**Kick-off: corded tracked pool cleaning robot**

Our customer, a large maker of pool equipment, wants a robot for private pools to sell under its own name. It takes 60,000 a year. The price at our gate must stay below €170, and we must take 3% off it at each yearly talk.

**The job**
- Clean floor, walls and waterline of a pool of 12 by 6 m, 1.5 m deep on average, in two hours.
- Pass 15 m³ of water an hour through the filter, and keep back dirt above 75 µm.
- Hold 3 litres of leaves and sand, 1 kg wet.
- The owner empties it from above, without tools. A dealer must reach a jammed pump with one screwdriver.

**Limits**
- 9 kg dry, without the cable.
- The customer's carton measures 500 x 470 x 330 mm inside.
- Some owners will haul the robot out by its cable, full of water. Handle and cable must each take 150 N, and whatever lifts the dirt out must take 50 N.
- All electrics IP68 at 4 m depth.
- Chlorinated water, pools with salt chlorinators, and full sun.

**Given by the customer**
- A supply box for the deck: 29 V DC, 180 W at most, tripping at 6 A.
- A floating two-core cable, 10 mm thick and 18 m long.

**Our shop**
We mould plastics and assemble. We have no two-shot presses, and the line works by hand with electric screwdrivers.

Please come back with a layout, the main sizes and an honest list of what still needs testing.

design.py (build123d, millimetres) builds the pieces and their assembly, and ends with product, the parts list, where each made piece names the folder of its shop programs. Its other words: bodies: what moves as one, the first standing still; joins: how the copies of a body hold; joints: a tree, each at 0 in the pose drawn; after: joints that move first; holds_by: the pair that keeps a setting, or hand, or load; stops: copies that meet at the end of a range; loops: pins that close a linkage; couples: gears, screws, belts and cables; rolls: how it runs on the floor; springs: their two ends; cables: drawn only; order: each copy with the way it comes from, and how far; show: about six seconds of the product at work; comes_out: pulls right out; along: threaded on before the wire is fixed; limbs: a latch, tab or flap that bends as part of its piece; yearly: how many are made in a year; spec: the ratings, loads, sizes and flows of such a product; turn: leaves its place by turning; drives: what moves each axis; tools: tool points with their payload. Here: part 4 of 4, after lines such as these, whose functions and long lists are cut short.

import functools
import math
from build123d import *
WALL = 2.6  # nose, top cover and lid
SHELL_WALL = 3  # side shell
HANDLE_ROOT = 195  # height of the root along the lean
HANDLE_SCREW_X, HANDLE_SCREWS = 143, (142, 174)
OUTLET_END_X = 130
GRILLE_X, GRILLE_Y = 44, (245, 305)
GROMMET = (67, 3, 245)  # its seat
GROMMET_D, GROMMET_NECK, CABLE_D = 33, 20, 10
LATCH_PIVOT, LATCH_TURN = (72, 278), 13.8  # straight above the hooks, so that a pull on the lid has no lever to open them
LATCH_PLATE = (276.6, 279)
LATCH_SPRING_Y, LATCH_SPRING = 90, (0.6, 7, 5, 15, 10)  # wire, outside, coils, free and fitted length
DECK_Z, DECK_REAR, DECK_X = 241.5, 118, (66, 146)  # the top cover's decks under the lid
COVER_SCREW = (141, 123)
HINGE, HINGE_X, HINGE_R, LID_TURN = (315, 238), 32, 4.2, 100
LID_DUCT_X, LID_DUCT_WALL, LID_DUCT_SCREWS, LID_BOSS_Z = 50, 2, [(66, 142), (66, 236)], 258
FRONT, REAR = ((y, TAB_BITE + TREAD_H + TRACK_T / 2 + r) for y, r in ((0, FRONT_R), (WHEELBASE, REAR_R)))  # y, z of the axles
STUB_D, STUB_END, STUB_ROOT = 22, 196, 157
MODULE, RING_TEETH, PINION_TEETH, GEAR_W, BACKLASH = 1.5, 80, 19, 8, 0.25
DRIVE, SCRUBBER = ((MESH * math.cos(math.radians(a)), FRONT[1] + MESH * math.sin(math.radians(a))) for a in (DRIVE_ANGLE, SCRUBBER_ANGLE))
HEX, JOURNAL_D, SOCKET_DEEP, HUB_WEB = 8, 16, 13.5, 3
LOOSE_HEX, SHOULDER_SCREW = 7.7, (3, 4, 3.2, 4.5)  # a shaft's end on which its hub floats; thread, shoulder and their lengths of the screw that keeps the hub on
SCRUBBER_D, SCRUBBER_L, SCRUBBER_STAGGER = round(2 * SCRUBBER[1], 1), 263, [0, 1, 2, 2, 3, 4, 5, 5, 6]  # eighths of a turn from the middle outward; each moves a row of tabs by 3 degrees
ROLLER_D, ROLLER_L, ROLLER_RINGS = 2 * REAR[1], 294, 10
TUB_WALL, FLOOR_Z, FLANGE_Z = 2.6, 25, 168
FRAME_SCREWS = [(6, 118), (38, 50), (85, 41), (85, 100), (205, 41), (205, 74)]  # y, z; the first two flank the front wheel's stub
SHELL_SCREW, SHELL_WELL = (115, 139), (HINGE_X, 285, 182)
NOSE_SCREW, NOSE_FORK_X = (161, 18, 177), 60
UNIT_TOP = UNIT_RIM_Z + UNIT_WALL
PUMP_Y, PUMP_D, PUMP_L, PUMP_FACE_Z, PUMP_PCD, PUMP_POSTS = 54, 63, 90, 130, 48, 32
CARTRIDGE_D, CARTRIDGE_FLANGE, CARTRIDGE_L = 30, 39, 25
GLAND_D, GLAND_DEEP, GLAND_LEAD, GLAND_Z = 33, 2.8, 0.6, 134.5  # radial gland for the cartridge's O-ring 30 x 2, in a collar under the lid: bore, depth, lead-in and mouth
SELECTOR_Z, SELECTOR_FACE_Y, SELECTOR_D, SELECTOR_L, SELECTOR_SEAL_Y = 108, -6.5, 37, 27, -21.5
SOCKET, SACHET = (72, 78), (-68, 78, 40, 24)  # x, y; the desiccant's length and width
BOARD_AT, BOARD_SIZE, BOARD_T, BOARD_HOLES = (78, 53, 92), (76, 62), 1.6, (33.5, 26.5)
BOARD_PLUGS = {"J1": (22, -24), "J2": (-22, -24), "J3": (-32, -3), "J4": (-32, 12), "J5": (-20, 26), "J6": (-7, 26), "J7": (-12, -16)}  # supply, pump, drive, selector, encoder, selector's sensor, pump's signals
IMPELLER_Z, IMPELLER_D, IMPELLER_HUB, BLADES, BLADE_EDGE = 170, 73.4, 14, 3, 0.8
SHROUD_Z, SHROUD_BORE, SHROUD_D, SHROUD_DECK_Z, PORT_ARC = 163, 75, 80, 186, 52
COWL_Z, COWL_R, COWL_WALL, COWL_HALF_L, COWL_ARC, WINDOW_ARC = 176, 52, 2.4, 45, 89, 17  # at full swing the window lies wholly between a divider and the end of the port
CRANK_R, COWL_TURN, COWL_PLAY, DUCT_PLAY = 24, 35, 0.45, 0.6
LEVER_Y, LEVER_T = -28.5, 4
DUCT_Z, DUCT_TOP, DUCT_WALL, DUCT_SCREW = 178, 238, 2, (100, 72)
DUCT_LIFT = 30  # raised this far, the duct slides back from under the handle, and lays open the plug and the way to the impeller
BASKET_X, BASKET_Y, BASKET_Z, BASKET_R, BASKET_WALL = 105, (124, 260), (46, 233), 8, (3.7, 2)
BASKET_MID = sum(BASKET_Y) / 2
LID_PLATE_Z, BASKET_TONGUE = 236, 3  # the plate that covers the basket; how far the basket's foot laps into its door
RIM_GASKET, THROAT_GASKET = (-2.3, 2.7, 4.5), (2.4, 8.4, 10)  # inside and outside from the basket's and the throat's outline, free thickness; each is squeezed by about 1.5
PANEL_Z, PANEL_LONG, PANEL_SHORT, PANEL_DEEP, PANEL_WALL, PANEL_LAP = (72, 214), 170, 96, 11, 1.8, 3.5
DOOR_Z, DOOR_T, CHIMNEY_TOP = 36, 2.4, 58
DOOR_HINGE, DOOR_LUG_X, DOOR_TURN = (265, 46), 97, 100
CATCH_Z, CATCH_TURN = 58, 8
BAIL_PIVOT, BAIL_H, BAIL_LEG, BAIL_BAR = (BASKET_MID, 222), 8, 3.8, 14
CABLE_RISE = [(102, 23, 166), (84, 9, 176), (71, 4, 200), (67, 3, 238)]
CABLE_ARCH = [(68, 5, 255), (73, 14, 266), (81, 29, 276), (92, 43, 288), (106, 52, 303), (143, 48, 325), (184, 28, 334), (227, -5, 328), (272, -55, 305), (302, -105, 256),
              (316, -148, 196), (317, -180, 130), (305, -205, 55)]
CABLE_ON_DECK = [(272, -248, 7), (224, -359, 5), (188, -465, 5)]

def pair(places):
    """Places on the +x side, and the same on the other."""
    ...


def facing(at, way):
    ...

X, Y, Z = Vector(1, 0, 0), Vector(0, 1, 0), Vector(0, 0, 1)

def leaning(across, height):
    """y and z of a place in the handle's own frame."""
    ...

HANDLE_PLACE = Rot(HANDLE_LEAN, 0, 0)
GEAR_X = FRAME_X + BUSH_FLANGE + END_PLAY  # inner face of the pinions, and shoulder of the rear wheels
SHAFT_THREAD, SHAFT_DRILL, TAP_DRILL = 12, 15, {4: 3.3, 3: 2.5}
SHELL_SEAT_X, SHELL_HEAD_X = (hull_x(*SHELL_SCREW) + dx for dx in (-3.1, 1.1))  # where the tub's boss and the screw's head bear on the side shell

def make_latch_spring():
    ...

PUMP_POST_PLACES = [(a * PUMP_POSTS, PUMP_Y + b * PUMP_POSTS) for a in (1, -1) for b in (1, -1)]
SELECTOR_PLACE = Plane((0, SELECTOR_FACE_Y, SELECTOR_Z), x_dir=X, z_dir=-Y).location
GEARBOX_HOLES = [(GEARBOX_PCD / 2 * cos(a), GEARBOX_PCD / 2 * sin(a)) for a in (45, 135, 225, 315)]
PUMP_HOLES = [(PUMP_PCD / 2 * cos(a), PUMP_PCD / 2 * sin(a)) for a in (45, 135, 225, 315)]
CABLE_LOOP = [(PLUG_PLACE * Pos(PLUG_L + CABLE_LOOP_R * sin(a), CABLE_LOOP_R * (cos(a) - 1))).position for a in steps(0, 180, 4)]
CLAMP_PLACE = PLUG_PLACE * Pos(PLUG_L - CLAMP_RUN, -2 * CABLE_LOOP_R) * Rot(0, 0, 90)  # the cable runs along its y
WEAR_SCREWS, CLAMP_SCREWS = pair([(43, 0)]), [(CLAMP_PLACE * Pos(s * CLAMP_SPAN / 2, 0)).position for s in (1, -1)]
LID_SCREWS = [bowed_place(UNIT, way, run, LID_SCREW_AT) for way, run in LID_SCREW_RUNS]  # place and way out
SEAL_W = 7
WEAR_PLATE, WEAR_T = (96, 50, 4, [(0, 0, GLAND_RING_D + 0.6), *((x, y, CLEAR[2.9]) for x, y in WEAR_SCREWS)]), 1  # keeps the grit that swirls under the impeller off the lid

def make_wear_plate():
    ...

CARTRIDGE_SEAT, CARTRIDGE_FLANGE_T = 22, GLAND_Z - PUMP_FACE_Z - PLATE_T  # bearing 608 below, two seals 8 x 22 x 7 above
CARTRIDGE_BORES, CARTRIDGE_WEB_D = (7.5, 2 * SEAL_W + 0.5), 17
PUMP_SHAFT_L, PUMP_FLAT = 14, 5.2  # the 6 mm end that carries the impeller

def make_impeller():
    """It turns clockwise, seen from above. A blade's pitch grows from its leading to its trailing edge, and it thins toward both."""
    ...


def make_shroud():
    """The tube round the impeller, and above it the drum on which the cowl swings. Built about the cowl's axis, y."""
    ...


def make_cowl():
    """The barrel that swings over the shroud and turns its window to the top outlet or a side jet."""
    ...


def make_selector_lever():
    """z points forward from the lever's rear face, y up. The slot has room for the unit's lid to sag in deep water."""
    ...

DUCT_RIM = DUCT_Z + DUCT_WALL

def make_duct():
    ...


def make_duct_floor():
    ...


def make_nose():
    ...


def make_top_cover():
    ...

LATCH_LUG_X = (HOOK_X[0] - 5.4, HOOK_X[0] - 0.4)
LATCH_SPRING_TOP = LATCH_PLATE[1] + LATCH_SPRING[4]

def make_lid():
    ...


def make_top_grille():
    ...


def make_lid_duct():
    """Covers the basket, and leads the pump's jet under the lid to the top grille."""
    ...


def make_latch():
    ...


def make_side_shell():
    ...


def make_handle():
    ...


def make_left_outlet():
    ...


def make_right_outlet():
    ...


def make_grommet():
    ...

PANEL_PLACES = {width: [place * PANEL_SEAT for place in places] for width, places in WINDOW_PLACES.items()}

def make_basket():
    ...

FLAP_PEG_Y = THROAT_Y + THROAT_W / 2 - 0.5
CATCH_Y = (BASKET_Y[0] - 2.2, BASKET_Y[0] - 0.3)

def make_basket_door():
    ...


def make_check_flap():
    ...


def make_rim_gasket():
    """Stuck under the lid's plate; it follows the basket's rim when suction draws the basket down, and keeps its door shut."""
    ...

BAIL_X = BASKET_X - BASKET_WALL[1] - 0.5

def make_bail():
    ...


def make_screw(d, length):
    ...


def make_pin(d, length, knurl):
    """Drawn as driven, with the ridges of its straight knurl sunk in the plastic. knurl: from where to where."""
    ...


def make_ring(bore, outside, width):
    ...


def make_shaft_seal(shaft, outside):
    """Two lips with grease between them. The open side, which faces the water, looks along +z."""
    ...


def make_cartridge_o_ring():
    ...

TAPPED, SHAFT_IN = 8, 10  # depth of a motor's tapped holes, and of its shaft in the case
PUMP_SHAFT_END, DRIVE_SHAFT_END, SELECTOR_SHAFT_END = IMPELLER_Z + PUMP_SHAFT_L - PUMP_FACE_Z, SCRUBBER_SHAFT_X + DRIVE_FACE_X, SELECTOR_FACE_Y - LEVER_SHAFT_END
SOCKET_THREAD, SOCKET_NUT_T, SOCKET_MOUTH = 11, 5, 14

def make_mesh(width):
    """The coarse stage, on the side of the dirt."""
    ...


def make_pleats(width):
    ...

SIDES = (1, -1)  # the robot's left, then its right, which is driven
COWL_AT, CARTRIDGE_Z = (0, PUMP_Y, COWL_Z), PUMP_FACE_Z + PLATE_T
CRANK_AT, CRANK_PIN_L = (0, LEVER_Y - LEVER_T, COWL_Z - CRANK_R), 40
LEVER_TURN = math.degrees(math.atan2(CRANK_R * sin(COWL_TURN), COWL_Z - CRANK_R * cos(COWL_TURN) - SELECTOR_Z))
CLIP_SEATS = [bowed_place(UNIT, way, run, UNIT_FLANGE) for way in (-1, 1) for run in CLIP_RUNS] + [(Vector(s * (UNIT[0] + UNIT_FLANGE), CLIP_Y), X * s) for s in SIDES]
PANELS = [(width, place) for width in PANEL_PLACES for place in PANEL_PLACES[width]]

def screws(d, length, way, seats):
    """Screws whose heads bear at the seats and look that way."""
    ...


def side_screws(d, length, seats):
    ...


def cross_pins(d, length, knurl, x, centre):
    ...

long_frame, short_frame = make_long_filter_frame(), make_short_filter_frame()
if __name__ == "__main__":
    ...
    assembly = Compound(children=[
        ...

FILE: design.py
        Pos(0, PUMP_Y, GLAND_Z + GLAND_DEEP / 2) * make_cartridge_o_ring(),  # Cartridge O-ring-1
        Pos(0, PUMP_Y, CARTRIDGE_Z + CARTRIDGE_BORES[0] - 7) * make_ring(12.5, CARTRIDGE_SEAT, 7),  # Bearing outer ring-1
        Pos(0, PUMP_Y, CARTRIDGE_Z + CARTRIDGE_BORES[0] - 7) * make_ring(8, 12.5, 7),  # Bearing inner ring-1
        *[Pos(0, PUMP_Y, CARTRIDGE_Z + CARTRIDGE_L - CARTRIDGE_BORES[1] + k * SEAL_W) * make_shaft_seal(8, CARTRIDGE_SEAT) for k in (0, 1)],  # Pump seal
        Pos(0, PUMP_Y, UNIT_TOP) * make_wear_plate(),  # Wear plate-1
        *screws(2.9, 9.5, Z, [(x, PUMP_Y + y, UNIT_TOP + WEAR_T) for x, y in WEAR_SCREWS]),  # Wear plate screw
        Pos(0, PUMP_Y, IMPELLER_Z) * make_impeller(),  # Impeller-1
        Pos(0, PUMP_Y, IMPELLER_Z + PUMP_SHAFT_L + HUB_WEB) * make_screw(3, 8),  # Impeller screw-1
        Pos(COWL_AT) * make_shroud(),  # Shroud-1
        *screws(3.5, 13, Z, [(*c, SHROUD_Z + 3) for c in PUMP_POST_PLACES]),  # Shroud screw
        Pos(COWL_AT) * make_cowl(),  # Cowl-1
        *[facing(Vector(COWL_AT) + Y * s * COWL_HALF_L, -Y * s) * make_pin(4, 7, (3.5, 7)) for s in SIDES],  # Cowl pin
        facing(CRANK_AT, Y) * make_pin(5, CRANK_PIN_L, (CRANK_PIN_L - 10, CRANK_PIN_L)),  # Crank pin-1
        Pos(0, LEVER_Y - SELECTOR_FACE_Y, 0) * SELECTOR_PLACE * make_selector_lever(),  # Selector lever-1
        facing((0, LEVER_Y - LEVER_T, SELECTOR_Z), -Y) * make_screw(3, 8),  # Lever screw-1
        Pos() * make_duct(),  # Duct-1
        Pos() * make_duct_floor(),  # Duct floor-1
        *screws(4.2, 16, Z, [(*c, DUCT_RIM + DUCT_WALL) for c in pair([DUCT_SCREW])]),  # Duct screw

        Pos() * make_nose(),  # Nose-1
        *screws(3.5, 13, Y, [(x, y + TUB_WALL, z) for x, y, z in pair([NOSE_SCREW])]),  # Nose screw
        Pos() * make_side_shell(),  # Side shell-1
        *side_screws(4.2, 16, [(SHELL_HEAD_X, *SHELL_SCREW)]),  # Side screw
        *screws(4.2, 16, Z, [(x, y, z + SHELL_WALL) for x, y, z in pair([SHELL_WELL])]),  # Rear screw
        HANDLE_PLACE * make_handle(),  # Handle-1
        *[HANDLE_PLACE * facing((s * HANDLE_SCREW_X, v, HANDLE_ROOT - 3), -Z) * make_screw(4.2, 16) for s in SIDES for v in HANDLE_SCREWS],  # Handle screw
        Pos() * make_left_outlet(),  # Left outlet-1
        Pos() * make_right_outlet(),  # Right outlet-1
        Pos() * make_top_cover(),  # Top cover-1
        *screws(3.5, 13, Z, [(*c, DECK_Z + WALL) for c in pair([COVER_SCREW])]),  # Cover screw
        Pos(GROMMET) * make_grommet(),  # Grommet-1
        Pos() * make_lid(),  # Lid-1
        *cross_pins(4, 12, (8.5, 12), HINGE_X - 6, HINGE),  # Hinge pin
        Pos() * make_top_grille(),  # Top grille-1
        Pos() * make_lid_duct(),  # Lid duct-1
        *screws(3.5, 13, -Z, [(*c, LID_BOSS_Z - LID_DUCT_WALL) for c in pair(LID_DUCT_SCREWS)]),  # Lid duct screw
        Pos(0, 0, LID_PLATE_Z - RIM_GASKET[2]) * make_rim_gasket(),  # Rim gasket-1
        Pos() * make_latch(),  # Latch-1
        *cross_pins(3, 12, (0, 4.5), LATCH_LUG_X[0], LATCH_PIVOT),  # Latch pin
        Pos(0, LATCH_SPRING_Y, LATCH_PLATE[1]) * make_latch_spring(),  # Latch spring-1

        Pos() * make_basket(),  # Basket-1
        *[place * long_frame for place in PANEL_PLACES[PANEL_LONG]],  # Long filter frame
        *[place * short_frame for place in PANEL_PLACES[PANEL_SHORT]],  # Short filter frame
        *[place * make_mesh(PANEL_LONG) for place in PANEL_PLACES[PANEL_LONG]],  # Long filter mesh
        *[place * make_mesh(PANEL_SHORT) for place in PANEL_PLACES[PANEL_SHORT]],  # Short filter mesh
        *[place * make_pleats(PANEL_LONG) for place in PANEL_PLACES[PANEL_LONG]],  # Long filter pleats
        *[place * make_pleats(PANEL_SHORT) for place in PANEL_PLACES[PANEL_SHORT]],  # Short filter pleats
        Pos() * make_basket_door(),  # Basket door-1
        *cross_pins(3, 8, (4.6, 8), DOOR_LUG_X - 4.4, DOOR_HINGE),  # Door pin
        Pos(0, FLAP_PEG_Y, CHIMNEY_TOP) * make_check_flap(),  # Check flap-1
        Pos(0, *BAIL_PIVOT) * make_bail(),  # Bail-1
        *cross_pins(4, 10, (0, 3.6), BAIL_X - BAIL_LEG, BAIL_PIVOT),  # Bail pin
    ])


# ======== Product

def copies(name, count=1, first=1):
    return [f"{name}-{k}" for k in range(first, first + count)]


def made(material, finish, *names):
    return {name: {"folder": name.lower().replace(" ", "_"), "material": material, "finish": finish} for name in names}


def bought(what, *names, **more):
    return {name: {"bought": what, **more} for name in names}


def stainless(what, *names):
    return bought(what, *names, material="stainless steel 316", finish="stainless steel")


def knurled_pin(d, length, name):
    return stainless(f"knurled pin {d} x {length}, straight knurl at one end, stainless", name)


def tapped(d, places, z, depth):
    return [{"male": False, "d": d, "pitch": {3: 0.5, 4: 0.7, 18: 1.5, 20: 1.5}[d], "from": [*c, z], "to": [*c, z - depth]} for c in places]


def put(names, way=Z, travel=30):
    return {"put": [names] if isinstance(names, str) else names, "from": list(way), "travel": travel}


def put_along(name, *path):
    return {"put": [name], "path": [list(move) for move in path]}


def each_side(name, travel, count=1):
    return [put(copies(name, count, 1 + k * count), X * s, travel) for k, s in enumerate(SIDES)]


def group(name, first, *rest):
    return {"group": name, "steps": [{"put": [first]}, *rest]}


def hinge(name, on, moves, at, axis=X, **more):
    return {"name": name, "type": "hinge", "on": on, "moves": moves, "at": list(at), "axis": list(axis), **more}


def lead(d, finish, *points):
    """A cable on the frame through its points, heading from the one before to the one after."""
    points = [Vector(p) for p in points]
    ways = [((b - p).normalized() if (b - p).length else Vector()) + ((p - a).normalized() if (p - a).length else Vector()) for a, p, b in zip(points[:1] + points, points, points[1:] + points[-1:])]
    return {"d": d, "finish": finish, "through": [["frame", list(p), list(way.normalized())] for p, way in zip(points, ways)]}


def board_plug(name):
    """The last two points of a lead that drops into one of the board's plugs."""
    x, y = BOARD_AT[0] + BOARD_PLUGS[name][0], BOARD_AT[1] + BOARD_PLUGS[name][1]
    return [Vector(x, y, BOARD_AT[2] + 14), Vector(x, y, BOARD_AT[2] + BOARD_T)]


def two_cores(d, apart, plug, pitch, first, *points):
    """A red and a black core, from a part's two terminals to the two pins of a plug; on the way one lies on the other."""
    lay = apart if apart.Z else Z * (d + 0.2)
    return [lead(d, finish, Vector(first) + apart * side, *(Vector(p) + lay * side for p in points), *(p + pitch * side for p in board_plug(plug))) for side, finish in ((-0.5, "red plastic"), (0.5, "black plastic"))]


def roller_steps(name, rings):
    half = rings // 2
    return [put(f"{name} shaft-1", X, 320), *(put(f"{name} ring-{1 + k + n * half}", X * s, 170) for k in range(half) for n, s in enumerate(SIDES))]


WHITE, GREY, BLACK, GLOSS = "#f4f4f2 plastic", "#3d434b plastic", "#141517 plastic", "#24262a plastic"
BLUE, DEEP_BLUE = "#2f66cf plastic", "#1238c4 plastic"
ACETAL, EPDM, STEEL = "acetal (POM)", "rubber EPDM", "stainless steel 316"
PUMP_MOTOR = "brushless DC pump motor 63 mm with built-in driver, speed input and tacho output, 30 V, 80 W, 3000 rpm, 0.25 N m, hard-chromed stainless shaft"
DRIVE_MOTOR = "planetary gear motor 45 mm, 24 V, 110 rpm, 1.5 N m, Hall encoder, hard-chromed stainless shaft"
SELECTOR_MOTOR = "flat gear motor 37 mm, 24 V, 10 rpm, 0.3 N m, position sensor, hard-chromed stainless shaft"
SEAL = "twin lip, greased, nbr, stainless spring, 0.5 bar"
CONNECTOR = "circular connector M20, 2 poles, 30 V, 10 A, IP68"
# The two leads to the motor lid lie in loops, long enough to be plugged in while it is held beside the housing.
SUPPLY_LOOP = [(79, 84, 118), (94, 87, 116), (110, 78, 119), (116, 52, 121), (112, 20, 122), (92, 6, 122), (72, 14, 122), (72, 34, 122), (84, 48, 121), (97, 42, 116)]
PUMP_LOOP = [(40, 26, 116), (56, 6, 109), (76, -1, 102), (97, 1, 100), (107, 10, 100), (98, 19, 103), (82, 18, 110)]
RATIO, LEAN = RING_TEETH / PINION_TEETH, Vector(0, *leaning(0, 1))
FILTER_NAMES = [(size, k) for size in ("Long", "Short") for k in (1, 2)]
BASKET_LIFT, BAIL_TURN, SIDE_JET = 420, 180, math.floor(LEVER_TURN * 10) / 10

product = {
    "name": "Tracked pool cleaning robot",
    "yearly": 60000,
    "pieces": {
        **made("ASA", WHITE, "Nose", "Top cover", "Lid"),
        **made("ASA", GREY, "Side shell"),
        **made("PC-ABS", GREY, "Handle"),
        **made("ASA", GLOSS, "Track cover"),
        **made("ASA", DEEP_BLUE, "Left outlet", "Right outlet", "Top grille"),
        **made("ASA", BLACK, "Left frame", "Right frame"),
        **made("ABS", BLACK, "Shroud", "Cowl", "Duct", "Duct floor", "Lid duct"),
        **made("ABS", WHITE, "Long filter frame", "Short filter frame"),
        **made("PP", BLACK, "Tub", "Intake plate"),
        **made("PP", GREY, "Basket", "Basket door"),
        **made("PP-GF30", GREY, "Bail"),
        **made("PP-GF30", BLACK, "Motor housing", "Motor lid", "Cable clamp", "Impeller"),
        **made(ACETAL, BLACK, "Front wheel", "Roller cap"),
        **made("PBT-GF30", BLACK, "Rear wheel", "Wheel insert"),
        **made(ACETAL, WHITE, "Bush", "Lid clip", "Selector lever"),
        **made(ACETAL, DEEP_BLUE, "Latch"),
        **made("PBT-GF30", WHITE, "Pinion"),
        **made("TPU", BLUE, "Track"),
        **made("TPE", GREY, "Intake skirt"),
        **made("TPE", DEEP_BLUE, "Scrubber ring", "Roller ring"),
        **made("PVC", GREY, "Scrubber core", "Roller core"),
        **made(EPDM, "black rubber", "Drain flap", "Check flap", "Grommet"),
        **made("foam", "white foam", "Side float", "Nose float"),  # closed cells
        **made("foam", "black foam", "Throat gasket", "Rim gasket"),
        **made(STEEL, "stainless steel", "Scrubber shaft", "Roller shaft", "Wear plate", "Basket spring", "Latch spring"),
        **made("galvanised steel DX51D", "zinc steel", "Drive bracket", "Selector bracket", "Pump plate"),
        **made("brass CW602N", "brass", "Seal cartridge"),  # this grade keeps its zinc in salt water
        **made("FR4", "green", "Control board"),
        **stainless("TAPPING 4.2x16", "Frame screw", "Wheel screw", "Duct screw", "Side screw", "Rear screw", "Handle screw"),
        **stainless("TAPPING 3.5x13", "Belly screw", "Bracket screw", "Shroud screw", "Nose screw", "Cover screw", "Lid duct screw", "Pump plate screw", "Clamp screw"),
        **stainless("TAPPING 4.2x22", "Unit screw"),
        **stainless("TAPPING 3.5x16", "Motor lid screw"),
        **stainless("TAPPING 2.9x9.5", "Board screw", "Wear plate screw"),
        # The machine screws are bought with a locking patch on the thread
        **stainless("ISO7045 M4x12", "Hub screw"),
        **bought("slotted shoulder screw M3, shoulder 4 x 3.2, stainless", "Shoulder screw", material=STEEL, finish="stainless steel",
                 threads=[{"male": True, "d": SHOULDER_SCREW[0], "pitch": 0.5, "from": [0, 0, 0], "to": [0, 0, -SHOULDER_SCREW[3]]}]),
        **stainless("ISO7045 M4x8", "Pump screw"),
        **stainless("ISO7045 M3x8", "Gearbox screw", "Lever screw", "Impeller screw"),
        **knurled_pin(4, 12, "Hinge pin"),
        **knurled_pin(4, 7, "Cowl pin"),
        **knurled_pin(4, 10, "Bail pin"),
        **knurled_pin(3, 12, "Latch pin"),
        **knurled_pin(3, 8, "Door pin"),
        **knurled_pin(5, CRANK_PIN_L, "Crank pin"),
        **bought("BEARING 608", "Bearing outer ring", "Bearing inner ring"),
        **bought("ORING 30x2", "Cartridge O-ring", material="rubber NBR", finish="black rubber"),
        **bought("O-ring 212 x 3.5, NBR, 50 Shore A", "Lid O-ring", material="rubber NBR", finish="black rubber", grams=8),
        **bought(f"rotary shaft seal 8 x 22 x 7, {SEAL}", "Pump seal", material="rubber", finish="black rubber", grams=5.1),
        **bought(f"rotary shaft seal 10 x 22 x 7, {SEAL}", "Drive seal", material="rubber", finish="black rubber", grams=4.7),
        **bought(f"rotary shaft seal 6 x 16 x 7, {SEAL}", "Selector seal", material="rubber", finish="black rubber", grams=2.7),
        **bought(PUMP_MOTOR, "Pump motor", finish="zinc steel", grams=900, threads=tapped(4, PUMP_HOLES, 0, TAPPED)),
        **bought(PUMP_MOTOR, "Pump shaft", material=STEEL, finish="stainless steel", grams=25, threads=tapped(3, [(0, 0)], PUMP_SHAFT_END, SHAFT_THREAD)),
        **bought(DRIVE_MOTOR, "Drive motor", finish="zinc steel", grams=520, threads=tapped(3, GEARBOX_HOLES, 0, TAPPED)),
        **bought(DRIVE_MOTOR, "Drive shaft", material=STEEL, finish="stainless steel", grams=20, threads=tapped(3, [(0, 0)], DRIVE_SHAFT_END, SHAFT_THREAD)),
        **bought(SELECTOR_MOTOR, "Selector motor", finish="zinc steel", grams=85, threads=tapped(3, GEARBOX_HOLES, 0, TAPPED)),
        **bought(SELECTOR_MOTOR, "Selector shaft", material=STEEL, finish="stainless steel", grams=7, threads=tapped(3, [(0, 0)], SELECTOR_SHAFT_END, SHAFT_THREAD)),
        **bought(f"{CONNECTOR}, panel socket with gasket", "Socket", material="PA6", finish=BLACK, grams=12,
                 threads=[{"male": True, "d": d, "pitch": 1.5, "from": [0, 0, a], "to": [0, 0, b]} for d, a, b in ((20, 0, -SOCKET_THREAD), (18, SOCKET_MOUTH, 3))]),
        **bought("lock nut M20 x 1.5, nylon", "Socket nut", material="PA6", finish=BLACK, grams=2, threads=tapped(20, [(0, 0)], SOCKET_NUT_T, SOCKET_NUT_T)),
        **bought(f"{CONNECTOR}, angled plug with coupling nut, moulded onto the cable", "Plug", material="PA6", finish=BLACK, grams=20, threads=tapped(18, [(0, 0)], SOCKET_MOUTH, SOCKET_MOUTH - 4)),
        **bought("filter mesh, polyester, 100 micron", "Long filter mesh", material="PET", finish=WHITE, grams=2),
        **bought("filter mesh, polyester, 100 micron", "Short filter mesh", material="PET", finish=WHITE, grams=1.2),
        **bought("pleated filter medium, polyester, 50 micron", "Long filter pleats", material="PET", finish=WHITE, grams=9),
        **bought("pleated filter medium, polyester, 50 micron", "Short filter pleats", material="PET", finish=WHITE, grams=5),
        **bought("silica gel sachet 5 g", "Desiccant", material="fabric", finish="white", grams=5),
    },
    "bodies": {
        "frame": ["Tub-1"],
        "drive pinion": ["Pinion-1", "Drive shaft-1", "Shoulder screw-1"],
        "left wheel": ["Front wheel-1"],
        "right wheel": ["Front wheel-2"],
        "scrubber": ["Scrubber shaft-1", "Scrubber core-1", *copies("Scrubber ring", 2 * len(SCRUBBER_STAGGER)), *copies("Roller cap", 2), *copies("Pinion", 2, 2), *copies("Hub screw", 2)],
        "rear roller": ["Roller shaft-1", "Roller core-1", *copies("Roller ring", ROLLER_RINGS), *copies("Roller cap", 2, 3), "Rear wheel-2", "Hub screw-3", "Shoulder screw-2"],
        "idler": ["Rear wheel-1"],
        "impeller": ["Impeller-1", "Pump shaft-1", "Impeller screw-1", "Bearing inner ring-1"],
        "lever": ["Selector lever-1", "Selector shaft-1", "Lever screw-1"],
        "cowl": ["Cowl-1", "Crank pin-1"],
        "lid": ["Lid-1", "Top grille-1", "Lid duct-1", "Rim gasket-1", *copies("Lid duct screw", 4), *copies("Latch pin", 2), "Latch spring-1"],
        "latch": ["Latch-1"],
        "basket": ["Basket-1", *(f"{size} filter {part}-{k}" for size, k in FILTER_NAMES for part in ("frame", "mesh", "pleats")), *copies("Door pin", 2)],
        "door": ["Basket door-1", "Check flap-1"],
        "bail": ["Bail-1", *copies("Bail pin", 2)],
    },
    "joins": [
        ["Intake skirt-1", "Intake plate-1", "press"], ["Check flap-1", "Basket door-1", "press"],  # both are buttoned on, over pegs with heads
        ["Bearing inner ring-1", "Pump shaft-1", "press"],  # a light push fit
        ["Throat gasket-1", "Tub-1", "press"], ["Rim gasket-1", "Lid duct-1", "glue"],
        ["Duct floor-1", "Duct-1", "weld"], ["Desiccant-1", "Motor housing-1", "press"], ["Nose float-1", "Motor lid-1", "press"],
        ["Drive seal-1", "Motor housing-1", "press"], ["Selector seal-1", "Motor housing-1", "press"], ["Bearing outer ring-1", "Seal cartridge-1", "press"],
        ["Crank pin-1", "Cowl-1", "press"], ["Left outlet-1", "Side shell-1", "snap"], ["Right outlet-1", "Side shell-1", "snap"], ["Track cover-1", "Left frame-1", "snap"], ["Track cover-2", "Right frame-1", "snap"],
        *([copy, "Tub-1", "press"] for copy in copies("Basket spring", 4)),  # the end coil grips the foot of its post
        *([copy, host, "press"] for name, host in (("Pump seal", "Seal cartridge-1"), ("Side float", "Tub-1"), ("Cowl pin", "Shroud-1"), ("Hinge pin", "Side shell-1"), ("Latch pin", "Lid-1"), ("Door pin", "Basket-1"), ("Bail pin", "Bail-1"))
          for copy in copies(name, 2)),
        *([copy, "Motor housing-1", "snap"] for copy in copies("Lid clip", len(CLIP_SEATS))),
        # The filter media are potted into their frames, and a filter is changed whole
        *(join for size, k in FILTER_NAMES for join in ([f"{size} filter frame-{k}", "Basket-1", "snap"], [f"{size} filter mesh-{k}", f"{size} filter frame-{k}", "glue"], [f"{size} filter pleats-{k}", f"{size} filter frame-{k}", "glue"])),
    ],
    "joints": [
        hinge("drive", "frame", "drive pinion", (-GEAR_X, *DRIVE)),
        hinge("right wheel", "frame", "right wheel", (-STUB_END, *FRONT)),
        hinge("scrubber", "frame", "scrubber", (0, *SCRUBBER)),
        hinge("left wheel", "frame", "left wheel", (STUB_END, *FRONT)),
        hinge("rear roller", "frame", "rear roller", (0, *REAR)),
        hinge("idler", "frame", "idler", (GEAR_X, *REAR)),
        hinge("impeller", "frame", "impeller", (0, PUMP_Y, IMPELLER_Z), -Z),
        hinge("selector", "frame", "lever", (0, LEVER_Y, SELECTOR_Z), Y, range=[-SIDE_JET, SIDE_JET]),
        hinge("cowl", "frame", "cowl", COWL_AT, Y, range=[-COWL_TURN, COWL_TURN]),
        hinge("lid", "frame", "lid", (0, *HINGE), -X, range=[0, LID_TURN], after={"latch": LATCH_TURN}, holds_by="hand"),
        hinge("latch", "lid", "latch", (0, *LATCH_PIVOT), range=[0, LATCH_TURN]),
        {"name": "basket", "type": "slide", "on": "frame", "moves": "basket", "at": [0, BASKET_MID, DOOR_Z], "axis": [0, 0, 1], "range": [0, BASKET_LIFT], "comes_out": True, "holds_by": "hand", "after": {"latch": LATCH_TURN, "lid": LID_TURN}},
        hinge("bail", "basket", "bail", (0, *BAIL_PIVOT), range=[0, BAIL_TURN], after={"latch": LATCH_TURN, "lid": LID_TURN}, holds_by="hand"),
        hinge("door", "basket", "door", (0, *DOOR_HINGE), range=[0, DOOR_TURN], after={"latch": LATCH_TURN, "lid": LID_TURN, "basket": BASKET_LIFT, "door catch": CATCH_TURN}, holds_by=["Basket door-1", "Basket-1"]),
    ],
    "limbs": [{"name": "door catch", "of": "Basket door-1", "box": [[-11, CATCH_Y[0] - 1, BASKET_Z[0]], [11, CATCH_Y[1] + 0.1, CATCH_Z + 10]], "at": [0, sum(CATCH_Y) / 2, BASKET_Z[0]], "axis": [1, 0, 0], "range": [0, CATCH_TURN]}],
    "stops": [{"joint": "lid", "at": LID_TURN, "between": ["Lid-1", "Side shell-1"]}, {"joint": "latch", "at": 0, "between": ["Latch-1", "Lid-1"]}, {"joint": "latch", "at": LATCH_TURN, "between": ["Latch-1", "Top cover-1"]},
              {"joint": "door", "at": DOOR_TURN, "between": ["Basket door-1", "Basket-1"]}],
    "loops": [{"between": ["lever", "cowl"], "at": [0, LEVER_Y - LEVER_T / 2, CRANK_AT[2]], "axis": [0, 1, 0], "type": "slot", "along": [0, 0, 1]}],
    "couples": [
        {"follows": "right wheel", "drive": "scrubber", "ratio": 1 / RATIO, "between": ["Front wheel-2", "Pinion-3"]},
        {"follows": "drive", "drive": "right wheel", "ratio": RATIO, "between": ["Pinion-1", "Front wheel-2"]},
        {"follows": "left wheel", "drive": "scrubber", "ratio": 1 / RATIO, "between": ["Front wheel-1", "Pinion-2"]},
        {"follows": "rear roller", "drive": "right wheel", "between": ["Rear wheel-2", "Front wheel-2"], "belt": "Track-2"},
        {"follows": "idler", "drive": "left wheel", "between": ["Rear wheel-1", "Front wheel-1"], "belt": "Track-1"},
    ],
    "rolls": {"along": [0, -1, 0], "wheels": [["rear roller", *copies("Roller ring", ROLLER_RINGS)]], "driven_by": "rear roller"},
    # The four basket springs press the basket against the lid with 30 N; it only lies on them, so they aren't listed
    "springs": [{"copy": "Latch spring-1", "from": ["latch", [0, LATCH_SPRING_Y, LATCH_PLATE[1]]], "to": ["lid", [0, LATCH_SPRING_Y, LATCH_SPRING_TOP]]}],
    "drives": [
        {"joint": "scrubber", "by": ["Drive motor-1", "Drive shaft-1"], "rated": 1.5, "peak": 2.4, "speed": 660},  # it turns with the motor, 1 : 1 through the right wheel's ring, and the tracks with it
        {"joint": "impeller", "by": ["Pump motor-1", "Pump shaft-1"], "rated": 0.25, "peak": 0.3, "speed": 18000},
        {"joint": "selector", "by": ["Selector motor-1", "Selector shaft-1"], "rated": 0.3, "peak": 0.6, "speed": 60},
    ],
    "tools": [{"on": "Basket-1", "at": [0, BASKET_MID, PANEL_Z[0]], "payload_kg": 1}],

    # Rails: 29 V from the supply box on the deck, whose button is the stop and which trips at 6 A, through the floating cable, plug and socket to J1 and the thermal fuse F3 (84 C); 4.6 A running, 5.5 A at most.
    #   Pump branch behind F1 (5 A); bridges and converter behind F2 (2 A). 5 V, 0.3 A from the step-down converter for the Hall sensors; 3.3 V, 50 mA from its regulator for controller and gyroscope.
    # Pump motor (3.5 A, to which its own driver holds it): J2, with a shunt and its amplifier U7; its speed input and tacho: J7; it is stopped when it runs dry. Drive motor (1.2 A, held to 1.9 A): bridge U3, J3; its encoder: J5.
    # Selector motor (0.1 A, 0.4 A peak): bridge U4, J4; its position sensor: J6. Both bridges pulse their motors down to 24 V. Gyroscope and tilt sensor: U6 on the board. No brakes, no fan.
    # The 18 m cable is drawn for its first metre, without its swivel, its float and the supply box
    "cables": [
        lead(CABLE_D, "#1f6fd6 plastic", *CABLE_LOOP, CLAMP_PLACE.position, *CABLE_RISE, GROMMET, *CABLE_ARCH, *CABLE_ON_DECK),
        *two_cores(2.4, X * 6, "J1", X * 5.5, (*SOCKET, UNIT_TOP - SOCKET_THREAD - 4), *SUPPLY_LOOP),
        *two_cores(2.4, Z * 2.6, "J2", X * 3.96, (27, 39, 118), *PUMP_LOOP, (64, 22, 115)),
        lead(2.5, "grey plastic", (27, 39, 114), *(Vector(p) - Z * 4 for p in PUMP_LOOP[:-1]), (84, 20, 105), (74, 27, 113), (68, 34, 113), *board_plug("J7")),
        *two_cores(1.8, -Z * 2.4, "J3", Y * 2.5, (-50, 50, 121), (-44, 70, 120), (-22, 91, 120), (20, 91, 120), (40, 74, 120), (45, 61, 118)),
        lead(3, "grey plastic", (-39, 47, 99), (-38, 70, 106), (-22, 91, 112), (20, 92, 114), (46, 86, 116), *board_plug("J5")),
        *two_cores(1.5, Z * 2, "J4", Y * 2.5, (SELECTOR_D / 2 - 2, 14, SELECTOR_Z), (27, 20, 109), (37, 36, 111), (40, 55, 113)),
        lead(2.5, "grey plastic", (10, 14, SELECTOR_Z + 13), (24, 14, 123), (50, 20, 124), (64, 44, 118), (69, 68, 112), *board_plug("J6")),
    ],
    "order": [
        group("drive motor", "Drive bracket-1", put(["Drive motor-1", "Drive shaft-1"], X, 40), put(copies("Gearbox screw", 4), -X)),
        group("selector motor", "Selector bracket-1", put(["Selector motor-1", "Selector shaft-1"], Y, 40), put(copies("Gearbox screw", 4, 5), -Y)),
        group("cartridge", "Seal cartridge-1", put(["Bearing outer ring-1", "Bearing inner ring-1"], -Z)),
        # A sleeve through the empty cartridge backs the bearing's inner ring as the shaft goes in; the seals follow, over a fitting cone on the shaft's end.
        group("pump motor", "Pump plate-1", put(["Pump motor-1", "Pump shaft-1"], -Z, 70), put(copies("Pump screw", 4)), put("@cartridge", Z, 60), put("Pump seal-1", Z, 50), put("Pump seal-2", Z, 50), put("Cartridge O-ring-1", Z, 60)),
        group("motor lid", "Motor lid-1", put("Socket-1"), put("Socket nut-1", -Z), put("@pump motor", -Z, 70), put(copies("Pump plate screw", 4), -Z), put("Wear plate-1", Z, 60), put(copies("Wear plate screw", 2))),
        group("cowl", "Cowl-1", put("Crank pin-1", -Y)),
        group("motor unit", "Motor housing-1", put("Drive seal-1", -X), put("Selector seal-1", -Y), put_along("@drive motor", X * 26, Z * 70), put_along("@selector motor", Y * 21, Z * 70), put(copies("Bracket screw", 4), Z, 60),
              put("Control board-1", Z, 60), put(copies("Board screw", 4), Z, 60), put("Desiccant-1", Z, 60), put("Lid O-ring-1"), put("@motor lid", Z, 110),
              *(put(copy, out) for copy, (_, out) in zip(copies("Lid clip", len(CLIP_SEATS)), CLIP_SEATS)), put(copies("Motor lid screw", len(LID_SCREWS))), put("Impeller-1"), put("Impeller screw-1"), put("Shroud-1", Z, 60), put(copies("Shroud screw", 4), Z, 70),
              put("@cowl", Z, 90), put("Cowl pin-1", Y), put("Cowl pin-2", -Y), put("Selector lever-1", -Y), put("Lever screw-1", -Y)),
        group("belly", "Intake plate-1", put("Intake skirt-1", -Z), put(copies("Drain flap", 2))),
        group("duct", "Duct-1", put("Duct floor-1", -Z)),
        group("side shell", "Side shell-1", put("Handle-1", LEAN), put(copies("Handle screw", 4), -LEAN), put("Left outlet-1", X, 60), put("Right outlet-1", -X, 60)),
        group("left frame", "Left frame-1", put(copies("Bush", 2), X)),
        group("right frame", "Right frame-1", put(copies("Bush", 3, 3), -X)),
        group("scrubber", "Scrubber core-1", *roller_steps("Scrubber", 2 * len(SCRUBBER_STAGGER)), put("Roller cap-1", X), put("Roller cap-2", -X)),
        group("rear roller", "Roller core-1", *roller_steps("Roller", ROLLER_RINGS), put("Roller cap-3", X), put("Roller cap-4", -X)),
        *(group(f"{size} filter {k}", f"{size} filter frame-{k}", *(put(f"{size} filter {part}-{k}", -Plane(place).z_dir) for part in ("pleats", "mesh"))) for (size, k), (_, place) in zip(FILTER_NAMES, PANELS)),
        group("door", "Basket door-1", put("Check flap-1")),
        group("basket", "Basket-1", *(put_along(f"@{size} filter {k}", Plane(place).z_dir * -8, Z * 180) for (size, k), (_, place) in zip(FILTER_NAMES, PANELS)), put("Bail-1"), *each_side("Bail pin", 20),
              put("@door", -Z, 40), *each_side("Door pin", 20)),
        group("lid", "Lid-1", put("Latch spring-1", -Z), put("Latch-1", -Z), *each_side("Latch pin", 14), put("Top grille-1", -Z), put("Lid duct-1", -Z, 60), put(copies("Lid duct screw", 4), -Z, 40), put("Rim gasket-1", -Z)),
        {"put": ["Tub-1"]}, put("@belly", -Z), put(copies("Belly screw", 4), -Z), put("Throat gasket-1", Z, 160), put(copies("Basket spring", 4), Z, 160), put(copies("Side float", 2)),
        put("@motor unit", Z, 170), put(copies("Unit screw", 4), Z, 60), put("Plug-1", Z, 50), put("Cable clamp-1"), put(copies("Clamp screw", 2)), put("Nose float-1", Z, 40),
        put("Nose-1", -Y, 150), put(copies("Nose screw", 2), Y),
        put("@side shell", Z, 170), *each_side("Side screw", 30), put(copies("Rear screw", 2), Z, 80), put_along("@duct", Z * DUCT_LIFT, Y * 12, Z * 110), put(copies("Duct screw", 2), Z, 80),
        put_along("Top cover-1", (0, 8, 5), (0, 22, 30), (0, 45, 15), Z * 80), put(copies("Cover screw", 2)), put("Grommet-1"),
        put("@left frame", X, 60), put(copies("Frame screw", len(FRAME_SCREWS)), X), put("@scrubber", -X, 350), put("@rear roller", -X, 350), put("@right frame", -X, 60), put(copies("Frame screw", len(FRAME_SCREWS), 1 + len(FRAME_SCREWS)), -X),
        put("Pinion-2", X, 60), put(["Pinion-1", "Pinion-3"], -X, 60), *each_side("Rear wheel", 60), put(["Hub screw-1", "Shoulder screw-2"], X, 70), put(["Shoulder screw-1", "Hub screw-2", "Hub screw-3"], -X, 70),
        # A track really goes on together with its front wheel, which stretches it as it is pushed home
        *each_side("Front wheel", 50), *each_side("Wheel insert", 30), *each_side("Wheel screw", 30), *each_side("Track", 50), *each_side("Track cover", 50),
        put("@basket", Z, 270),
        # The lid is really pinned while it stands open, and its latch clicks in as it shuts
        {**put("@lid", Z, 80), "turn": {"at": [0, LATCH_PIVOT[0], 420], "axis": [1, 0, 0], "angle": 0.8}}, *each_side("Hinge pin", 60),
    ],
    "show": [
        {"move": {"scrubber": 900, "impeller": 2880}, "seconds": 2, "steady": True},
        {"move": {"selector": SIDE_JET, "impeller": 3600}, "seconds": 0.6, "steady": True},
        {"move": {"scrubber": 0, "selector": -SIDE_JET, "impeller": 6480}, "seconds": 2, "steady": True},
        {"move": {"selector": 0, "latch": LATCH_TURN}, "seconds": 0.4},
        {"move": {"lid": LID_TURN}, "seconds": 1},
        {"move": {"bail": 90}, "seconds": 0.4},
        {"move": {"basket": 220}, "seconds": 1},
    ],
    "spec": {"grams": 7500, "size": [439, 420, 297], "volts": 29, "watts": 180, "ip": 68,
             # Lifted out full of water, by the handle or wrongly by the cable; the full basket lifted by its bail.
             "loads": [{"on": "Handle-1", "newtons": 150, "way": [0, 0, 1]}, {"on": "Cable clamp-1", "newtons": 150, "way": [0, 0, 1]}, {"on": "Bail-1", "newtons": 50, "way": [0, 1, 0]}],
             # The water comes by intake, check flap and filters; the flap is drawn shut, so these paths start under the impeller; the first passes between the duct's bars
             "flows": [{"of": "water", "bar": 0.1, "in": [20, PUMP_Y, SHROUD_Z + 3], "out": out, "open": {"selector": turn}, "bore": bore}
                       for out, turn, bore in (([0, GRILLE_Y[0] + 10, 262], 0, 5), ([OUTLET_END_X + 5, 80, 205], -SIDE_JET, 15), ([-OUTLET_END_X - 5, 80, 205], SIDE_JET, 15))]},
}
